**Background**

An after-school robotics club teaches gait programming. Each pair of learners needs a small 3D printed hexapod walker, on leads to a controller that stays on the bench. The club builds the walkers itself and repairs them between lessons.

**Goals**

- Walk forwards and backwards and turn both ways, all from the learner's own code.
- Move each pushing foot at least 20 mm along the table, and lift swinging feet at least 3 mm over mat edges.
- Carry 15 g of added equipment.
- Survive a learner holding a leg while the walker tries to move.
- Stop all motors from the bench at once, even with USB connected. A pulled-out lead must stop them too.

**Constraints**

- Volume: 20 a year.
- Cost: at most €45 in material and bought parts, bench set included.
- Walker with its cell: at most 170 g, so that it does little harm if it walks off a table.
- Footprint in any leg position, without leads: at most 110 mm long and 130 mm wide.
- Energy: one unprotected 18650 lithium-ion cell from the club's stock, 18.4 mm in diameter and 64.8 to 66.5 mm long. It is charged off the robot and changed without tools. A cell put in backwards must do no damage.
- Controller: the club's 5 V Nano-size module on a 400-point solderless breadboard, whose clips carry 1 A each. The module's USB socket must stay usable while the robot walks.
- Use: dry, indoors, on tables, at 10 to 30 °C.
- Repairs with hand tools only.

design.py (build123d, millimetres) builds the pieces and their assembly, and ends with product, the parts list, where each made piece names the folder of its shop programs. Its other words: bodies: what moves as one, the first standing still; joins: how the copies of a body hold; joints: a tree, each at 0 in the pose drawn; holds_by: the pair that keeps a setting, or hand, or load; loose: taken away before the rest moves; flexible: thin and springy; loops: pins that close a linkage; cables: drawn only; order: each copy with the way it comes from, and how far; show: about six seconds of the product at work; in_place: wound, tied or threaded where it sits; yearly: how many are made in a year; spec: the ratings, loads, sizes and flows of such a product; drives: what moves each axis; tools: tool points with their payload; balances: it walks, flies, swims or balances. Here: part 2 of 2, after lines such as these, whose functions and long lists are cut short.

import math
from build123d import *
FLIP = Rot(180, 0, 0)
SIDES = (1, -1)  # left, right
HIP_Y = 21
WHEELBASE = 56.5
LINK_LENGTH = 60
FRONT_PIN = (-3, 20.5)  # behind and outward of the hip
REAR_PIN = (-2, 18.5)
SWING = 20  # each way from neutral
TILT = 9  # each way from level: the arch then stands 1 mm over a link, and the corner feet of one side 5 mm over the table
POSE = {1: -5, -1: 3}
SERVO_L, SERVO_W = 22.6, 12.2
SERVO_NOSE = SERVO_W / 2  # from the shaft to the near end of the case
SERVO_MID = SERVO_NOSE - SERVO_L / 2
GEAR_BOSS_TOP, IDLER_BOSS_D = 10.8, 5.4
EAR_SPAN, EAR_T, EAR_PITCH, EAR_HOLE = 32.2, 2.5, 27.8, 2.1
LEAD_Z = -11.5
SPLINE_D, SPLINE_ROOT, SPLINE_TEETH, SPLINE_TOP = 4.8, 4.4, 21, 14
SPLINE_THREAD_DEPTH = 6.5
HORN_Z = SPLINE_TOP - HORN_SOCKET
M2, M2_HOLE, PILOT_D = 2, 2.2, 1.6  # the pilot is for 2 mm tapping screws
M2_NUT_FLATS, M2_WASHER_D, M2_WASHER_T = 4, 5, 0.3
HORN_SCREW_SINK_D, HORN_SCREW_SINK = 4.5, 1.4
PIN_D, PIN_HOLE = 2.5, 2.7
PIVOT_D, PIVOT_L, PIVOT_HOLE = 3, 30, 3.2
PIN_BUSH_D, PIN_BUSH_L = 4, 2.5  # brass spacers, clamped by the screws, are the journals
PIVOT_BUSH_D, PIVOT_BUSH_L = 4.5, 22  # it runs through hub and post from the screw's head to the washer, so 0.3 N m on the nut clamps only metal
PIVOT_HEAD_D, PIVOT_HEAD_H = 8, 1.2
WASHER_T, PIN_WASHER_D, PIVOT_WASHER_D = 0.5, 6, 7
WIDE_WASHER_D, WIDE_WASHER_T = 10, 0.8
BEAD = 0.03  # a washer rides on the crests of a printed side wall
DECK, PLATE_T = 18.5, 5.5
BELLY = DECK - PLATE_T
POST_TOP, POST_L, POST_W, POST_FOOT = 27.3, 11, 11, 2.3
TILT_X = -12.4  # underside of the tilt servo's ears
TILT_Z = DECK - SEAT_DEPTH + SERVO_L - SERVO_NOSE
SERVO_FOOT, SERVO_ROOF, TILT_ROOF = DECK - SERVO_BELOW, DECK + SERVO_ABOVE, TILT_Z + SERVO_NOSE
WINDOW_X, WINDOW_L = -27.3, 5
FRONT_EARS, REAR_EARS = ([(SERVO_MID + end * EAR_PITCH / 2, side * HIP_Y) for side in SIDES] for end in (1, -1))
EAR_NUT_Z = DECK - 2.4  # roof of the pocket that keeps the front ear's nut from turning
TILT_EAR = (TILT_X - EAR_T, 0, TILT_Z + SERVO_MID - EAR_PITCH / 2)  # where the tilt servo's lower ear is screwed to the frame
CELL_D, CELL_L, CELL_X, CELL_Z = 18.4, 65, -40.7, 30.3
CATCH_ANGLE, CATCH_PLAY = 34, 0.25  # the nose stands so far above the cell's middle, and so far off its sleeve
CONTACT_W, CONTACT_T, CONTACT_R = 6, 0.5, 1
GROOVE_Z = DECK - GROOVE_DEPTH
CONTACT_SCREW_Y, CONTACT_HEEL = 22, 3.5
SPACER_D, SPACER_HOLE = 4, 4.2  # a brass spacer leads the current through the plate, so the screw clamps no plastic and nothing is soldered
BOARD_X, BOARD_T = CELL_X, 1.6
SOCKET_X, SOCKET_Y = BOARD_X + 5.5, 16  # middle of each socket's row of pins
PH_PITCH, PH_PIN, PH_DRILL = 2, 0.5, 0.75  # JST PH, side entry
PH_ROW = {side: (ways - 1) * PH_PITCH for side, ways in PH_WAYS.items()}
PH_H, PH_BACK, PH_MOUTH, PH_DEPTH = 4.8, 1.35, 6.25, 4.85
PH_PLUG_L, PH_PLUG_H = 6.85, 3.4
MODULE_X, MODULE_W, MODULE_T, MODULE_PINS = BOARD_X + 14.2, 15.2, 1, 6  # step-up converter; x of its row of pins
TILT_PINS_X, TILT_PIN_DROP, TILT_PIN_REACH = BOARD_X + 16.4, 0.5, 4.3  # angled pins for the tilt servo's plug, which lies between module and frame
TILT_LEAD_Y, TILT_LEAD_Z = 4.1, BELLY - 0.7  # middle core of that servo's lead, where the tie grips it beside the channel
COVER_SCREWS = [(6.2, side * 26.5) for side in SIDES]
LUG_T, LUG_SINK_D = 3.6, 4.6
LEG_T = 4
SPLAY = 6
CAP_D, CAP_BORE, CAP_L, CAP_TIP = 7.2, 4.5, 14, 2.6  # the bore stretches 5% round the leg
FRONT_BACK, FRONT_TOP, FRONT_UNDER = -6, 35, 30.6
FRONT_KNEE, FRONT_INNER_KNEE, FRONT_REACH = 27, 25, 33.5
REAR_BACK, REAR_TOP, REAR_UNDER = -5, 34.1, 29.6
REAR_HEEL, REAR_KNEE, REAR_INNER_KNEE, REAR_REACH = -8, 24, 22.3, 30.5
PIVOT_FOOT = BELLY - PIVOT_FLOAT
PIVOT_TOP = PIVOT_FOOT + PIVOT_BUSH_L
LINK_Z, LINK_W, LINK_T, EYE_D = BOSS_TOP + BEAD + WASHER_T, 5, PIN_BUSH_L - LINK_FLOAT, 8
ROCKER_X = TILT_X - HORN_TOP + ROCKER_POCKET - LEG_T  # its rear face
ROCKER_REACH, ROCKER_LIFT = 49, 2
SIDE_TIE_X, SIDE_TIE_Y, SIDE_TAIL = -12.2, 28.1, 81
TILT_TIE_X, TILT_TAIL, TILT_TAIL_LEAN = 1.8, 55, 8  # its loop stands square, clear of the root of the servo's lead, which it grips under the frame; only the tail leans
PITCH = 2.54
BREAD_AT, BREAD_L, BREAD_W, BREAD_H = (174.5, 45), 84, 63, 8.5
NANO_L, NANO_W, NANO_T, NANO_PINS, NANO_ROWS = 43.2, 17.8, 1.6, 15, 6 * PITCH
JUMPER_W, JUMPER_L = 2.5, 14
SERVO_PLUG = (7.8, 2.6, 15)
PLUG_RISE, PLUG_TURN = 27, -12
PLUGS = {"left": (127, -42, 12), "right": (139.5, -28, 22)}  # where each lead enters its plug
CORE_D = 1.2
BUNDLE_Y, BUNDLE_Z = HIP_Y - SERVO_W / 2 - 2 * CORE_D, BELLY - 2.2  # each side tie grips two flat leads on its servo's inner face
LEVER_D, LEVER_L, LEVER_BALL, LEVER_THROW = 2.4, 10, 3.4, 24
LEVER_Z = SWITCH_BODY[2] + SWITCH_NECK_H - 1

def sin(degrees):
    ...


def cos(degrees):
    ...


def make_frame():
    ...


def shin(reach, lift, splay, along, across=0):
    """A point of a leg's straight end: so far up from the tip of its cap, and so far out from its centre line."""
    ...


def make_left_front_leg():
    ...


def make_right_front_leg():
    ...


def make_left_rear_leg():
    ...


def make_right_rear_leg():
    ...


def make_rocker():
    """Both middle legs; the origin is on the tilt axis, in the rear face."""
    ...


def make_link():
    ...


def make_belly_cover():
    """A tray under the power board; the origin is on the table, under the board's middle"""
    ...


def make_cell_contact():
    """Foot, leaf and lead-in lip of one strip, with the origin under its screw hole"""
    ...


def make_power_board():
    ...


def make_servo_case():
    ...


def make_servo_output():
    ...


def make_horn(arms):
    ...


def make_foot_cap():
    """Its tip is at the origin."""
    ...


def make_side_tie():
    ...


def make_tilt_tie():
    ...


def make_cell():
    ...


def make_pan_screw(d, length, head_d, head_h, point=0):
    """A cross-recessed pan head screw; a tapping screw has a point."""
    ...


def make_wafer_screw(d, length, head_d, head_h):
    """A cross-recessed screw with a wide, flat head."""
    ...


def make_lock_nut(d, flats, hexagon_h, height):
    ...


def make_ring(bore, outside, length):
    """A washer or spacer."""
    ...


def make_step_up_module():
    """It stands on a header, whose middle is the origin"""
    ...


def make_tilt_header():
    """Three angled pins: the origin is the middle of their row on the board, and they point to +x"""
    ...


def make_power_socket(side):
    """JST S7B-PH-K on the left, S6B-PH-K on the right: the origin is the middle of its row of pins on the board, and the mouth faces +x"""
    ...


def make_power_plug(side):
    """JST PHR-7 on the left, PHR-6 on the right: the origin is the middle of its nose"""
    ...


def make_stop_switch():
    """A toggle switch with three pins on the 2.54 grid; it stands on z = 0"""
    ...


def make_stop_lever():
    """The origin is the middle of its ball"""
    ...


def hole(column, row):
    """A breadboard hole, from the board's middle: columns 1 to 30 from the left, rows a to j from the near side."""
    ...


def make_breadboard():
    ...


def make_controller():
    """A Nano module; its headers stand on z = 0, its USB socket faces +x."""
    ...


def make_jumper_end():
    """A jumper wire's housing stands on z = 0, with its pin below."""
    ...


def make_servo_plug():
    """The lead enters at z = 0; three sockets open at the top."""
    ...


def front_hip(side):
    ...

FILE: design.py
def front_pin(side):
    return (front_hip(side) * Pos(FRONT_PIN[0], side * FRONT_PIN[1], LINK_Z)).position


def rear_hip(side):
    """The rear leg stands where its link puts it."""
    hip = Vector(-WHEELBASE, side * HIP_Y, LINK_Z)
    way, crank = front_pin(side) - hip, math.hypot(*REAR_PIN)
    opening = math.acos((crank ** 2 + way.length ** 2 - LINK_LENGTH ** 2) / (2 * crank * way.length))
    turn = math.atan2(way.Y, way.X) + side * (opening - math.atan2(REAR_PIN[1], REAR_PIN[0]))
    return Pos(hip.X, hip.Y) * Rot(0, 0, math.degrees(turn))


def rear_pin(side):
    return (rear_hip(side) * Pos(REAR_PIN[0], side * REAR_PIN[1], LINK_Z)).position


def link_place(side):
    return Plane(rear_pin(side), x_dir=front_pin(side) - rear_pin(side), z_dir=(0, 0, 1)).location


def facing(side):
    """Turns what is drawn for the left side round to the side given."""
    return Rot(0, 0, 90 - 90 * side)


def cap_place(reach, lift=0, splay=SPLAY):
    return Pos(0, *shin(reach, lift, splay, 0)) * Rot(splay, 0, 0)


def plug_place(lead):
    return Pos(PLUGS[lead]) * Rot(0, 0, PLUG_TURN) * Rot(PLUG_RISE - 90, 0, 0) * Rot(0, 0, 180)


def bread_place(column, row):
    return Pos(*BREAD_AT, BREAD_H) * Pos(hole(column, row))


TILT_SERVO = Plane((TILT_X, 0, TILT_Z), x_dir=(0, 0, 1), z_dir=(-1, 0, 0)).location
SWING_OUTPUTS = [front_hip(side) * Pos(0, 0, DECK) * facing(side) for side in SIDES]
PINS = [hip(side) * Pos(at[0], side * at[1]) for hip, at in ((front_hip, FRONT_PIN), (rear_hip, REAR_PIN)) for side in SIDES]
CAPS = [*(front_hip(side) * Pos(FRONT_BACK + LEG_T / 2, 0) * facing(side) * cap_place(FRONT_REACH) for side in SIDES),
        *(rear_hip(side) * Pos(REAR_BACK + LEG_T / 2, 0) * facing(side) * cap_place(REAR_REACH) for side in SIDES),
        *(Pos(ROCKER_X + LEG_T / 2, 0) * facing(side) * cap_place(ROCKER_REACH, ROCKER_LIFT, 0) for side in SIDES)]
TAPPING_SCREWS = [*(Pos(x, y, DECK + EAR_T) for x, y in REAR_EARS), Pos(TILT_EAR) * Rot(0, 90, 0) * Pos(0, 0, EAR_T),
                  *(Pos(BOARD_X + x, y, BELLY - LUG_T) * FLIP for x, y in COVER_SCREWS)]
PIVOTS = [Pos(-WHEELBASE, side * HIP_Y) for side in SIDES]
TERMINALS = [Pos(CELL_X, side * CONTACT_SCREW_Y) * facing(side) for side in SIDES]
SOCKETS = {side: Pos(SOCKET_X, side * SOCKET_Y, BELLY - BOARD_T) * FLIP for side in SIDES}
PLUG_SEAT = Pos(PH_MOUTH - PH_DEPTH, 0, PH_H / 2)
TILT_PLUG = Plane((TILT_PINS_X + TILT_PIN_REACH + SERVO_PLUG[2], TILT_LEAD_Y, BELLY - BOARD_T - TILT_PIN_DROP), x_dir=(0, 1, 0), z_dir=(-1, 0, 0)).location
# The Nano stands in rows b and f of columns 1 to 15: GND is column 2, 5V column 4 and A0 column 12 of row h; D10 and D11 are 13 and 14 of row a.
# A0 gives the tilt servo's pulses, and the stop switch closes column 26 to column 27
# Beyond the Nano, rows a to f stay empty to the board's end: this is the way of its USB plug
GND, LOGIC, TILT_PULSE, RUN, STOP = 2, 4, 12, 26, 27
JUMPER_HOLES = {"left": [(13, "a"), (TILT_PULSE, "h"), (GND, "h")],
                "right": [(14, "a"), (LOGIC, "h"), (RUN, "g")], "stop": [(STOP, "g"), (GND, "j")]}
SWITCH = bread_place(STOP, "j")
BOARD_ENDS = [bread_place(*at) for holes in JUMPER_HOLES.values() for at in holes]
PLUG_ENDS = [plug_place(lead) * Pos(k * PITCH, 0, SERVO_PLUG[2]) for lead in PLUGS for k in (1, 0, -1)]

if __name__ == "__main__":
    case, output, cap, link, contact = make_servo_case(), make_servo_output(), make_foot_cap(), make_link(), make_cell_contact()
    single_horn, side_tie, servo_plug, jumper_end = make_horn([1]), make_side_tie(), make_servo_plug(), make_jumper_end()
    short_screw, contact_screw, small_nut = make_pan_screw(M2, 8, 4, 1.6), make_pan_screw(M2, 10, 4, 1.6), make_lock_nut(M2, M2_NUT_FLATS, 1.6, 2.2)
    contact_spacer, contact_washer = make_ring(M2_HOLE, SPACER_D, GROOVE_Z - BELLY), make_ring(M2_HOLE, M2_WASHER_D, M2_WASHER_T)
    link_screw, link_nut = make_pan_screw(PIN_D, 12, 5, 2.1), make_lock_nut(PIN_D, 5, 2, 2.75)
    pivot_screw, pivot_nut = make_wafer_screw(PIVOT_D, PIVOT_L, PIVOT_HEAD_D, PIVOT_HEAD_H), make_lock_nut(PIVOT_D, 5.5, 2.4, 4)
    tapping_screw, wide_washer = make_pan_screw(2, 8, 3.8, 1.66, 1.6), make_ring(M2_HOLE, WIDE_WASHER_D, WIDE_WASHER_T)
    pivot_washer, link_washer = make_ring(PIVOT_HOLE, PIVOT_WASHER_D, WASHER_T), make_ring(PIN_HOLE, PIN_WASHER_D, WASHER_T)
    pivot_bush, link_bush = make_ring(PIVOT_HOLE, PIVOT_BUSH_D, PIVOT_BUSH_L), make_ring(PIN_HOLE, PIN_BUSH_D, PIN_BUSH_L)

    assembly = Compound(children=[
        Location() * make_frame(),  # Frame-1
        *[Pos(0, side * HIP_Y, DECK) * case for side in SIDES],  # Servo case
        TILT_SERVO * case,  # Servo case-3
        *[place * output for place in SWING_OUTPUTS],  # Servo output
        TILT_SERVO * output,  # Servo output-3
        *[place * tapping_screw for place in TAPPING_SCREWS],  # Tapping screw
        *[Pos(x, y, DECK + EAR_T) * short_screw for x, y in FRONT_EARS],  # Ear screw
        *[Pos(x, y, EAR_NUT_Z) * FLIP * small_nut for x, y in FRONT_EARS],  # Ear nut
        *[Pos(SIDE_TIE_X, side * SIDE_TIE_Y, SERVO_ROOF) * facing(side) * side_tie for side in SIDES],  # Side tie
        Pos(TILT_TIE_X, -SERVO_W / 2, TILT_ROOF) * facing(-1) * make_tilt_tie(),  # Tilt tie-1
        *[place * Pos(0, 0, HORN_Z) * single_horn for place in SWING_OUTPUTS],  # Single horn
        TILT_SERVO * Pos(0, 0, HORN_Z) * make_horn([1, -1]),  # Double horn-1
        front_hip(1) * make_left_front_leg(),  # Left front leg-1
        front_hip(-1) * make_right_front_leg(),  # Right front leg-1
        rear_hip(1) * make_left_rear_leg(),  # Left rear leg-1
        rear_hip(-1) * make_right_rear_leg(),  # Right rear leg-1
        Pos(ROCKER_X, 0, TILT_Z) * make_rocker(),  # Rocker-1
        *[link_place(side) * link for side in SIDES],  # Link
        *[place * cap for place in CAPS],  # Foot cap
        *[front_hip(side) * Pos(0, 0, FRONT_TOP + BEAD) * wide_washer for side in SIDES],  # Wide washer
        *[front_hip(side) * Pos(0, 0, FRONT_TOP + BEAD + WIDE_WASHER_T) * short_screw for side in SIDES],  # Horn screw
        Pos(ROCKER_X + HORN_SCREW_SINK, 0, TILT_Z) * Rot(0, -90, 0) * short_screw,  # Horn screw-3
        *[place * Pos(0, 0, PIVOT_FOOT) * pivot_bush for place in PIVOTS],  # Pivot bush
        *[place * Pos(0, 0, PIVOT_FOOT - WASHER_T) * pivot_washer for place in PIVOTS],  # Pivot washer
        *[place * Pos(0, 0, PIVOT_TOP) * pivot_screw for place in PIVOTS],  # Pivot screw
        *[place * Pos(0, 0, PIVOT_FOOT - WASHER_T) * FLIP * pivot_nut for place in PIVOTS],  # Pivot nut
        *[place * Pos(0, 0, LINK_Z - WASHER_T) * link_washer for place in PINS],  # Link washer
        *[place * Pos(0, 0, LINK_Z) * link_bush for place in PINS],  # Link bush
        *[place * Pos(0, 0, LINK_Z + PIN_BUSH_L) * link_screw for place in PINS],  # Link screw
        *[place * Pos(0, 0, z) * FLIP * link_nut for place, z in zip(PINS, (FRONT_UNDER, FRONT_UNDER, REAR_UNDER, REAR_UNDER))],  # Link nut
        Pos(CELL_X, -CELL_L / 2, CELL_Z) * Rot(-90, 0, 0) * make_cell(),  # Cell-1
        *[place * Pos(0, 0, GROOVE_Z) * contact for place in TERMINALS],  # Cell contact
        *[place * Pos(0, 0, BELLY) * contact_spacer for place in TERMINALS],  # Contact spacer
        *[place * Pos(0, 0, GROOVE_Z + CONTACT_T) * contact_screw for place in TERMINALS],  # Contact screw
        *[place * Pos(0, 0, BELLY - BOARD_T) * FLIP * contact_washer for place in TERMINALS],  # Contact washer
        *[place * Pos(0, 0, BELLY - BOARD_T - M2_WASHER_T) * FLIP * small_nut for place in TERMINALS],  # Contact nut
        Pos(BOARD_X, 0, BELLY) * FLIP * make_power_board(),  # Power board-1
        Pos(MODULE_X, 0, BELLY - BOARD_T) * FLIP * make_step_up_module(),  # Step-up module-1
        Pos(TILT_PINS_X, TILT_LEAD_Y, BELLY - BOARD_T) * FLIP * make_tilt_header(),  # Tilt header-1
        SOCKETS[1] * make_power_socket(1),  # Seven-way power socket-1
        SOCKETS[-1] * make_power_socket(-1),  # Power socket-1
        SOCKETS[1] * PLUG_SEAT * make_power_plug(1),  # Seven-way power plug-1
        SOCKETS[-1] * PLUG_SEAT * make_power_plug(-1),  # Power plug-1
        Pos(BOARD_X, 0) * make_belly_cover(),  # Belly cover-1
        Pos(*BREAD_AT) * make_breadboard(),  # Breadboard-1
        bread_place((NANO_PINS + 1) / 2, "b") * Pos(0, NANO_ROWS / 2) * make_controller(),  # Controller-1
        SWITCH * make_stop_switch(),  # Stop switch-1
        SWITCH * Pos(0, 0, LEVER_Z) * Rot(0, LEVER_THROW / 2, 0) * make_stop_lever(),  # Stop lever-1
        *[plug_place(lead) * servo_plug for lead in PLUGS],  # Servo plug
        TILT_PLUG * servo_plug,  # Servo plug-3
        *[place * jumper_end for place in PLUG_ENDS + BOARD_ENDS],  # Jumper end
    ])


# ---------------------------------------------------------------- product

def copies(name, *numbers):
    return [f"{name}-{k}" for k in numbers]


def point(place, z=0):
    return tuple((place * Pos(0, 0, z)).position)


def wire(finish, from_walker, at_controller, d=CORE_D):
    """A wire that runs smoothly through points: first those that go with the frame, then those that stay with the controller."""
    points = [Vector(p) for p in from_walker + at_controller]
    bodies = ["frame"] * len(from_walker) + ["bench controller"] * len(at_controller)
    steps = [(b - a) / (b - a).length ** 2 for a, b in zip(points, points[1:])]
    ways = [way.normalized() for way in (steps[0], *(a + b for a, b in zip(steps, steps[1:])), steps[-1])]
    return {"d": d, "finish": finish, "through": [[body, tuple(p), tuple(way)] for body, p, way in zip(bodies, points, ways)]}


def beside(route, distance):
    """One core of a flat lead, so far to the left of its route. A point's fourth number twists the lead, and raises its left edge."""
    points, twists = [Vector(p[:3]) for p in route], [p[3] if len(p) > 3 else 0 for p in route]
    ways = [b - a for a, b in zip(points[:1] + points[:-1], points[1:] + points[-1:])]
    return [p + (Vector(-way.Y, way.X).normalized() * cos(twist) + Vector(0, 0, sin(twist))) * distance for p, way, twist in zip(points, ways, twists)]


ORANGE, RED, BROWN = "#f08a28 plastic", "#d8402a plastic", "#7a3420 plastic"
CORES = ((1, ORANGE), (0, RED), (-1, BROWN))
WAYS_X, WAYS_Z = SOCKET_X + PH_MOUTH - PH_DEPTH + PH_PLUG_L, BELLY - BOARD_T - PH_H / 2  # where the cores leave a power plug
FLANK_END = (SERVO_NOSE - SERVO_L + 1, SERVO_NOSE - SERVO_L)  # the leads lie straight on a swing servo's case up to its rear end
LEAD_ROUTES = {
    "tilt": [(3.5, 0.5, 46), (9, 1.5, 42.5), (11.3, 3, 33), *((x, TILT_LEAD_Y, z) for x, z in ((11.5, 22), (11.5, 16.3), (10.3, 13.5))),
             *((x, TILT_LEAD_Y, TILT_LEAD_Z) for x in (7.5, 4, 0.6, 0))],
    "left": [(7, 13.1, 10.8, 90), (12.5, 13.3, 10.8, 90), (18, 17.5, 10.3, 75), (27, 20.5, 9, 35), (40, 21.5, 8), (58, 17, 8), (69, 6, 8), (86, -32, 7),
             (106, -80, 5), (118, -100, 4), (117, -114, 4), (108, -110, 8), (114, -95, 10), (119, -73, 11)],
    "right": [(-5, -13.1, 10.4, 270), (3, -13.1, 7, 270), (9, -14.2, 4.6, 270), (14.5, -17.3, 4.5, 280), (22, -16.2, 6.3, 295), (31, -14, 9, 310),
              (45, -19, 11, 330), (51, -35, 11), (54, -60, 9), (61, -94, 6), (71, -112, 8), (83, -112, 16), (98, -96, 20), (120, -79, 20), (131, -59, 19)],
}
JUMPER_ROUTES = [
    ("#2fae7c plastic", [(133, -4, 28.5), (146, 6, 33), (164, 22, 35)]),
    ("white plastic", [(132, -2, 34), (135, 19, 44), (151, 38, 44), (160, 48, 37)]),
    ("#3d6fc4 plastic", [(135, 6, 36), (132, 25, 52), (133, 46, 52)]),
    ("#f2e560 plastic", [(150, 10, 41), (160, 18, 41), (169, 26, 35)]),
    ("#f2e560 plastic", [(147, 13, 47), (146, 28, 53), (145, 46, 47)]),
    ("#2fae7c plastic", [(151, 13, 46), (166, 28, 47), (191, 43, 38)]),
    ("#1d7a5a plastic", [(200, 53, 33), (187, 60, 36), (168, 62, 35), (149, 60, 33)]),
]


def way_in_plug(side, way):
    """Two points of the core that leaves a power plug; ways 0 to 5 count outward: the tether's brown, red and orange, then the servo's orange, red and brown.
    The left plug's outermost way stays empty."""
    return [(WAYS_X + out, side * (SOCKET_Y - PH_ROW[side] / 2 + way * PH_PITCH), WAYS_Z) for out in (-1, 0)]


def to_bench(name, k):
    """The last points of a core, which enters its way of a servo plug."""
    plug = plug_place(name)
    return [point(plug * Pos(k * CORE_D, 0), -12), *(point(plug * Pos(k * PITCH, 0), z) for z in (-3, 1))]


def tilt_lead():
    """Signal, supply and ground side by side, cut short: from the slot in the case, round the nose and through the tie, to the plug under the frame."""
    return [wire(finish, [*(point(TILT_SERVO * Pos(SERVO_NOSE + out, k * CORE_D, LEAD_Z)) for out in (-1, 1)),
                          *((x, y + k * CORE_D, z) for x, y, z in LEAD_ROUTES["tilt"]),
                          *(point(TILT_PLUG * Pos(k * PITCH, 0), z) for z in (-0.2, 1))], []) for k, finish in CORES]


def swing_lead(side):
    """A swing servo's own lead, cut short: it turns back under the plate, through the tie, to the outer ways of its power plug"""
    root, flank = DECK + LEAD_Z, BUNDLE_Y + 1.5 * CORE_D
    route = [(SERVO_NOSE - 1, HIP_Y, root), (SERVO_NOSE + 0.3, HIP_Y, root), (10.4, 21.2, 6.7), (13.3, 18.5, 8.3), (10.9, 14.6, 10.6),
             *((x, flank, BUNDLE_Z) for x in (SERVO_NOSE, SERVO_MID, *FLANK_END))]
    twists = [-side * twist for twist in (0, 0, 45, 65, 80, 90, 90, 90, 90)]
    route = [(x, side * y, z, twist) for (x, y, z), twist in zip(route, twists)]
    return [wire(finish, [*beside(route, k * CORE_D), *way_in_plug(side, 4 - k)[::-1]], []) for k, finish in CORES]


def tether_lead(name, side):
    """From the inner ways of a power plug through the tie, which takes the tether's pull, to a servo plug at the breadboard."""
    flank, twist = side * (BUNDLE_Y + CORE_D / 2), 180 - 90 * side
    route = [*((x, flank, BUNDLE_Z, twist) for x in (*FLANK_END[::-1], SIDE_TIE_X + 3)), *LEAD_ROUTES[name]]
    return [wire(finish, [*way_in_plug(side, 1 + k), *beside(route, k * CORE_D)], to_bench(name, k)) for k, finish in CORES]


def jumper(finish, route, start, end):
    """A jumper wire between two of its housings."""
    return wire(finish, [], [*(point(start, JUMPER_L + out) for out in (-1, 3)), *route, *(point(end, JUMPER_L + out) for out in (3, -1))])


BLUE = "#1585e8 plastic"
STOP_SWITCH = "sub-miniature toggle switch, SPDT, 1.5 A, pins at 2.54"
SERVO = "SG90 micro servo 4.8 to 6 V, 0.117 N m, 0.8 A stalled"
FOOT_LOAD = 2.4  # newtons: what a stalled tilt servo presses with, about twice the weight
UP, DOWN = [0, 0, 1], [0, 0, -1]
PLUG_END_COPIES = [f"Jumper end-{k + 1}" for k in range(len(PLUG_ENDS))]
BOARD_END_COPIES = [f"Jumper end-{len(PLUG_ENDS) + k + 1}" for k in range(len(BOARD_ENDS))]


def printed(folder, finish=BLUE):
    return {"folder": folder, "material": "PLA", "finish": finish}


def swing_to(left, right):
    """Both sides' swing, from neutral."""
    return {"left swing": left - POSE[1], "right swing": right - POSE[-1]}


def servo_drive(joint, k):
    return {"joint": joint, "by": [f"Servo case-{k}", f"Servo output-{k}"], "rated": 0.06, "peak": 0.117, "speed": 400, "brake": False}


product = {
    "name": "Three-servo printed hexapod walker",
    "yearly": 20,
    "balances": True,
    "pieces": {
        "Frame": printed("frame"),
        "Left front leg": printed("left_front_leg"),
        "Right front leg": printed("right_front_leg"),
        "Left rear leg": printed("left_rear_leg"),
        "Right rear leg": printed("right_rear_leg"),
        "Rocker": printed("rocker"),
        "Link": printed("link"),
        "Belly cover": printed("belly_cover", "black plastic"),
        "Cell contact": {"folder": "cell_contact", "material": "phosphor bronze", "finish": "nickel", "flexible": True},
        "Power board": {"folder": "power_board", "material": "FR4", "finish": "black plastic"},
        "Servo case": {"bought": SERVO, "material": "PC", "finish": "#22257e plastic", "grams": 8.7},
        "Servo output": {"bought": SERVO, "material": "acetal (POM)", "finish": "white plastic", "grams": 0.3,
                         "threads": [{"male": False, "d": M2, "pitch": 0.4, "from": [0, 0, SPLINE_TOP], "to": [0, 0, SPLINE_TOP - SPLINE_THREAD_DEPTH]}]},
        "Single horn": {"bought": "single-arm horn, 21 teeth", "material": "PA6", "finish": "white plastic", "grams": 0.2},
        "Double horn": {"bought": "double-arm horn, 21 teeth", "material": "PA6", "finish": "white plastic", "grams": 0.3},
        "Foot cap": {"bought": "vinyl end cap 4.5 x 14", "material": "TPE", "finish": "#d42434 plastic", "grams": 0.4},
        "Side tie": {"bought": "cable tie 2.5 x 160", "material": "PA6", "finish": "#eef04a plastic", "grams": 0.4},
        "Tilt tie": {"bought": "cable tie 2.5 x 140", "material": "PA6", "finish": "#eef04a plastic", "grams": 0.4},
        "Cell": {"bought": "CELL 18650", "finish": "#ee5468 plastic", "grams": 45},
        "Horn screw": {"bought": "ISO7045 M2x8", "finish": "nickel"},
        "Wide washer": {"bought": "penny washer 2.2 x 10 x 0.8, chrome-plated steel", "material": "mild steel S235", "finish": "chrome", "grams": 0.45},
        "Tapping screw": {"bought": "TAPPING 2x8"},
        "Ear screw": {"bought": "ISO7045 M2x8"},
        "Ear nut": {"bought": "ISO10511 M2"},
        "Contact screw": {"bought": "ISO7045 M2x10"},
        "Contact spacer": {"bought": "brass spacer 4 x 2.2 x 4.5, nickel-plated", "material": "brass C360", "finish": "nickel", "grams": 0.35},
        "Contact washer": {"bought": "ISO7089 M2"},
        "Contact nut": {"bought": "ISO10511 M2"},
        "Pivot screw": {"bought": "wafer head screw M3 x 30, head 8 x 1.2, nickel-plated steel", "material": "cold-heading steel C10C", "finish": "nickel", "grams": 1.8,
                        "threads": [{"male": True, "d": PIVOT_D, "pitch": 0.5, "from": [0, 0, 0], "to": [0, 0, -PIVOT_L]}]},
        "Pivot washer": {"bought": "ISO7089 M3", "finish": "nickel"},
        "Pivot bush": {"bought": "brass spacer 4.5 x 3.2 x 22", "material": "brass C360", "finish": "brass", "grams": 1.5},
        "Link washer": {"bought": "ISO7089 M2.5"},
        "Link bush": {"bought": "brass spacer 4 x 2.7 x 2.5", "material": "brass C360", "finish": "brass", "grams": 0.15},
        "Pivot nut": {"bought": "ISO10511 M3"},
        "Link screw": {"bought": "ISO7045 M2.5x12", "finish": "nickel"},
        "Link nut": {"bought": "ISO10511 M2.5"},
        "Step-up module": {"bought": "step-up converter module, 2.7 to 4.2 V in, set to 5.3 V, 3 A peak out", "material": "FR4", "finish": "green plastic", "grams": 2},
        "Tilt header": {"bought": "angled pin header, 3 pins at 2.54, 3 A", "material": "PA6", "finish": "black plastic", "grams": 0.3},
        "Power socket": {"bought": "JST S6B-PH-K socket 2 A", "material": "PA6", "finish": "white plastic", "grams": 0.4},
        "Power plug": {"bought": "JST PHR-6 plug 2 A", "material": "PA6", "finish": "white plastic", "grams": 0.3},
        "Seven-way power socket": {"bought": "JST S7B-PH-K socket 2 A", "material": "PA6", "finish": "white plastic", "grams": 0.45},
        "Seven-way power plug": {"bought": "JST PHR-7 plug 2 A", "material": "PA6", "finish": "white plastic", "grams": 0.35},
        "Breadboard": {"bought": "solderless breadboard, 400 points, 1 A a clip", "material": "ABS", "finish": "#f3efe4 plastic", "grams": 38},
        "Controller": {"bought": "Nano controller module, ATmega328P 5 V", "material": "FR4", "finish": "#2f55a0 plastic", "grams": 7},
        "Stop switch": {"bought": STOP_SWITCH, "material": "PA6", "finish": "#b5222a plastic", "grams": 1.5},
        "Stop lever": {"bought": STOP_SWITCH, "material": "brass C360", "finish": "chrome", "grams": 0.5},
        "Servo plug": {"bought": "three-way servo plug 2.54, 3 A", "material": "PA6", "finish": "black plastic", "grams": 0.4},
        "Jumper end": {"bought": "jumper wire pin 2.54, 3 A", "material": "PA6", "finish": "black plastic", "grams": 0.15},
    },
    "bodies": {
        "frame": ["Frame-1"],
        "left front leg": ["Left front leg-1", "Servo output-1", "Single horn-1", "Wide washer-1", "Horn screw-1", "Foot cap-1", "Link washer-1", "Link bush-1", "Link screw-1", "Link nut-1"],
        "right front leg": ["Right front leg-1", "Servo output-2", "Single horn-2", "Wide washer-2", "Horn screw-2", "Foot cap-2", "Link washer-2", "Link bush-2", "Link screw-2", "Link nut-2"],
        "left rear leg": ["Left rear leg-1", "Foot cap-3", "Pivot bush-1", "Pivot screw-1", "Pivot washer-1", "Pivot nut-1",
                          "Link washer-3", "Link bush-3", "Link screw-3", "Link nut-3"],
        "right rear leg": ["Right rear leg-1", "Foot cap-4", "Pivot bush-2", "Pivot screw-2", "Pivot washer-2", "Pivot nut-2",
                           "Link washer-4", "Link bush-4", "Link screw-4", "Link nut-4"],
        "bench controller": ["Breadboard-1", "Controller-1", "Stop switch-1", *copies("Servo plug", 1, 2), *PLUG_END_COPIES, *BOARD_END_COPIES],
        "stop lever": ["Stop lever-1"],
        "left link": ["Link-1"],
        "right link": ["Link-2"],
        "rocker": ["Rocker-1", "Servo output-3", "Double horn-1", "Horn screw-3", "Foot cap-5", "Foot cap-6"],
    },
    "joins": [
        *[[f"Foot cap-{k + 1}", leg, "press"] for k, leg in enumerate(["Left front leg-1", "Right front leg-1", "Left rear leg-1", "Right rear leg-1", "Rocker-1", "Rocker-1"])],
        # The ties are ratchet cable ties, drawn tight round a servo and the plate
        *[[tie, held, "tie"] for k, tie in enumerate(["Side tie-1", "Side tie-2", "Tilt tie-1"]) for held in (f"Servo case-{k + 1}", "Frame-1")],
        ["Pivot bush-1", "Left rear leg-1", "press"],
        ["Pivot bush-2", "Right rear leg-1", "press"],
        ["Cell-1", "Frame-1", "snap"],
        *[[part, "Power board-1", "solder"] for part in ("Tilt header-1", "Step-up module-1", "Seven-way power socket-1", "Power socket-1")],
        # These are plugged, and come apart by hand
        ["Seven-way power plug-1", "Seven-way power socket-1", "press"],
        ["Power plug-1", "Power socket-1", "press"],
        ["Servo plug-3", "Tilt header-1", "press"],
        ["Controller-1", "Breadboard-1", "press"],
        ["Stop switch-1", "Breadboard-1", "press"],
        *[[end, f"Servo plug-{k // 3 + 1}", "press"] for k, end in enumerate(PLUG_END_COPIES)],
        *[[end, "Breadboard-1", "press"] for end in BOARD_END_COPIES],
    ],

    "joints": [
        *[joint for name, side in (("left", 1), ("right", -1)) for joint in (
            {"name": f"{name} swing", "type": "hinge", "on": "frame", "moves": f"{name} front leg", "at": [0, side * HIP_Y, DECK + GEAR_BOSS_TOP],
             "axis": [0, 0, -side], "range": [-SWING - POSE[side], SWING - POSE[side]]},
            {"name": f"{name} front pin", "type": "hinge", "on": f"{name} front leg", "moves": f"{name} link", "at": tuple(front_pin(side)), "axis": UP},
            {"name": f"{name} rear hip", "type": "hinge", "on": "frame", "moves": f"{name} rear leg", "at": [-WHEELBASE, side * HIP_Y, POST_TOP], "axis": [0, 0, -side]})],
        {"name": "tilt", "type": "hinge", "on": "frame", "moves": "rocker", "at": [TILT_X - GEAR_BOSS_TOP, 0, TILT_Z], "axis": [1, 0, 0], "range": [-TILT, TILT]},
        # No axis and no guide: the breadboard lies free on the table, and the servo plugs hang in their leads beside it
        {"name": "breadboard on the table", "type": "slide", "on": "frame", "moves": "bench controller", "at": [*BREAD_AT, 0], "axis": [1, 0, 0],
         "range": [0, 10], "loose": True},
        {"name": "stop", "type": "hinge", "on": "bench controller", "moves": "stop lever", "at": point(SWITCH, LEVER_Z), "axis": [0, -1, 0],
         "range": [0, LEVER_THROW], "holds_by": ["Stop switch-1", "Stop lever-1"]},
    ],
    "loops": [{"between": [f"{name} link", f"{name} rear leg"], "at": tuple(rear_pin(side)), "axis": UP} for name, side in (("left", 1), ("right", -1))],
    "drives": [servo_drive("left swing", 1), servo_drive("right swing", 2), servo_drive("tilt", 3)],
    "tools": [{"on": "Frame-1", "at": [WINDOW_X, 0, DECK], "payload_kg": 0.015}],  # an estimate, for a controller carried on board
    # Rails
    #   Cell, 3.7 V, 4.5 A peak: contacts and spacers, then on the power board a 5 A fuse, a transistor that blocks a reversed cell,
    #     the DW01A protection and the stop transistor, then the step-up module. Nothing charges the cell on board; it is pushed out for that.
    #     Under the plate, the belly cover shuts in all that lies ahead of the fuse and the protection.
    #   Servo rail, 5.3 V, 3 A peak: module and 470 uF on the power board.
    #   Controller supply, 5 V, 50 mA: servo rail, 0.2 A resettable fuse, Schottky diode, the right tether's red core, column 4;
    #     back by column 2 and the left tether's brown core.
    #     The diode keeps USB off the servos.
    # Loads
    #   Each servo (0.9 A stalled at 5.3 V) has its driver and potentiometer inside. No lead crosses a joint.
    #   Left and right swing: fed at the keyed plugs of the power board, of seven and six ways; their pulses come from D10 and D11 by the tethers' orange cores.
    #   Tilt: fed at the three angled pins of the power board; its pulses come from A0 by the left tether's red core. No clip carries a servo's current.
    #   Stop: the toggle switch on the breadboard grounds the right tether's brown core, which turns the stop transistor on.
    #     Opening it, or pulling either tether out, cuts the cell off from the module and so from all three servos, with or without USB.
    # The strips inside the breadboard join the pins of each column, and are not drawn
    "cables": [
        *tilt_lead(),
        *[core for name, side in (("left", 1), ("right", -1)) for core in swing_lead(side) + tether_lead(name, side)],
        *[jumper(finish, route, start, end) for (finish, route), start, end in zip(JUMPER_ROUTES, PLUG_ENDS, BOARD_ENDS)],
        jumper(*JUMPER_ROUTES[-1], *BOARD_ENDS[-2:]),
    ],
    "order": [
        {"put": ["Frame-1"]},
        {"put": ["Servo case-1", "Servo output-1"], "from": UP, "travel": 30},  # plug first; the lead's root follows through the notch
        {"put": ["Servo case-2", "Servo output-2"], "from": UP, "travel": 30},
        {"put": copies("Tapping screw", 1, 2), "from": UP, "travel": 25},
        {"put": copies("Ear nut", 1, 2), "from": DOWN, "travel": 15},
        {"put": copies("Ear screw", 1, 2), "from": UP, "travel": 25},
        {"put": ["Servo case-3", "Servo output-3"], "from": UP, "travel": 25},
        {"put": ["Tapping screw-3"], "from": [1, 0, 0], "travel": 35},
        {"put": copies("Contact spacer", 1, 2), "from": UP, "travel": 25},
        {"put": copies("Cell contact", 1, 2), "from": UP, "travel": 30},
        {"put": copies("Contact screw", 1, 2), "from": UP, "travel": 25},
        {"group": "power board", "steps": [{"put": ["Power board-1"]}, {"put": ["Tilt header-1"], "from": DOWN, "travel": 10},
                                            {"put": ["Step-up module-1", "Seven-way power socket-1", "Power socket-1"], "from": DOWN, "travel": 10}]},
        {"put": ["@power board"], "from": DOWN, "travel": 20},
        {"put": copies("Contact washer", 1, 2), "from": DOWN, "travel": 10},
        {"put": copies("Contact nut", 1, 2), "from": DOWN, "travel": 10},
        {"put": ["Seven-way power plug-1", "Power plug-1"], "path": [[5.5, 0, 0], [0, 0, -15]]},
        {"put": ["Servo plug-3"], "path": [[8, 0, 0], [0, 0, -15]]},
        {"put": [*copies("Side tie", 1, 2), "Tilt tie-1"], "in_place": "tied"},  # each round its servo, the plate and the leads there
        {"put": copies("Single horn", 1, 2), "from": UP, "travel": 15},
        {"put": ["Double horn-1"], "path": [[-5, 0, 0], [0, 0, 20]]},
        {"put": ["Left front leg-1", "Right front leg-1"], "from": UP, "travel": 40},
        {"put": copies("Wide washer", 1, 2), "from": UP, "travel": 10},
        {"put": copies("Horn screw", 1, 2), "from": UP, "travel": 15},
        *[step for k, leg in ((1, "Left rear leg-1"), (2, "Right rear leg-1")) for step in (
            {"group": f"rear leg {k}", "steps": [{"put": [leg]}, {"put": [f"Pivot bush-{k}"], "from": DOWN, "travel": 10}]},  # pressed flush on a flat anvil
            {"put": [f"@rear leg {k}"], "from": UP, "travel": 40})],
        {"put": copies("Pivot screw", 1, 2), "from": UP, "travel": 35},
        {"put": copies("Pivot washer", 1, 2), "from": DOWN, "travel": 12},
        {"put": copies("Pivot nut", 1, 2), "from": DOWN, "travel": 12},
        {"put": ["Belly cover-1"], "from": DOWN, "travel": 20},
        {"put": copies("Tapping screw", 4, 5), "from": DOWN, "travel": 20},
        {"put": copies("Link washer", 1, 2, 3, 4), "from": UP, "travel": 10},
        {"put": copies("Link", 1, 2), "from": UP, "travel": 15},
        {"put": copies("Link bush", 1, 2, 3, 4), "from": UP, "travel": 10},
        {"put": copies("Link screw", 1, 2, 3, 4), "from": UP, "travel": 15},
        {"put": copies("Link nut", 1, 2, 3, 4), "from": DOWN, "travel": 30},
        {"put": ["Rocker-1"], "path": [[-1.5, 0, 0], [0, 0, 50]]},
        {"put": ["Horn screw-3"], "from": [-1, 0, 0], "travel": 40},
        *[{"put": [f"Foot cap-{k + 1}"], "from": tuple(-Plane(place).z_dir), "travel": CAP_L} for k, place in enumerate(CAPS)],
        {"put": ["Breadboard-1"], "from": UP, "travel": 20},
        {"put": ["Controller-1"], "from": UP, "travel": 15},
        {"put": ["Stop switch-1", "Stop lever-1"], "from": UP, "travel": 15},
        *[{"put": [end], "from": UP, "travel": 25} for end in BOARD_END_COPIES],
        {"put": copies("Servo plug", 1, 2), "from": [0, -1, 0], "travel": 30},
        *[{"put": [end], "from": tuple(Plane(place).z_dir), "travel": 8} for end, place in zip(PLUG_END_COPIES, PLUG_ENDS)],
        {"put": ["Cell-1"], "from": [-sin(CATCH_ANGLE / 2), 0, cos(CATCH_ANGLE / 2)], "travel": 30},
    ],
    "show": [{"move": move, "seconds": seconds} for move, seconds in [
        *[({"tilt": -TILT}, 0.4), (swing_to(SWING, -SWING), 0.7), ({"tilt": TILT}, 0.5), (swing_to(-SWING, SWING), 0.7)] * 2,
        ({"tilt": -TILT}, 0.5), (swing_to(POSE[1], POSE[-1]), 0.5), ({"tilt": 0}, 0.4)]],
    # The mass is an estimate: 115 g for the walker, and 50 g for the breadboard, controller and plugs.
    "spec": {"grams": 165, "volts": 5.3,
             "loads": [{"on": f"Foot cap-{k}", "newtons": FOOT_LOAD, "way": UP} for k in range(1, 7)]},
}
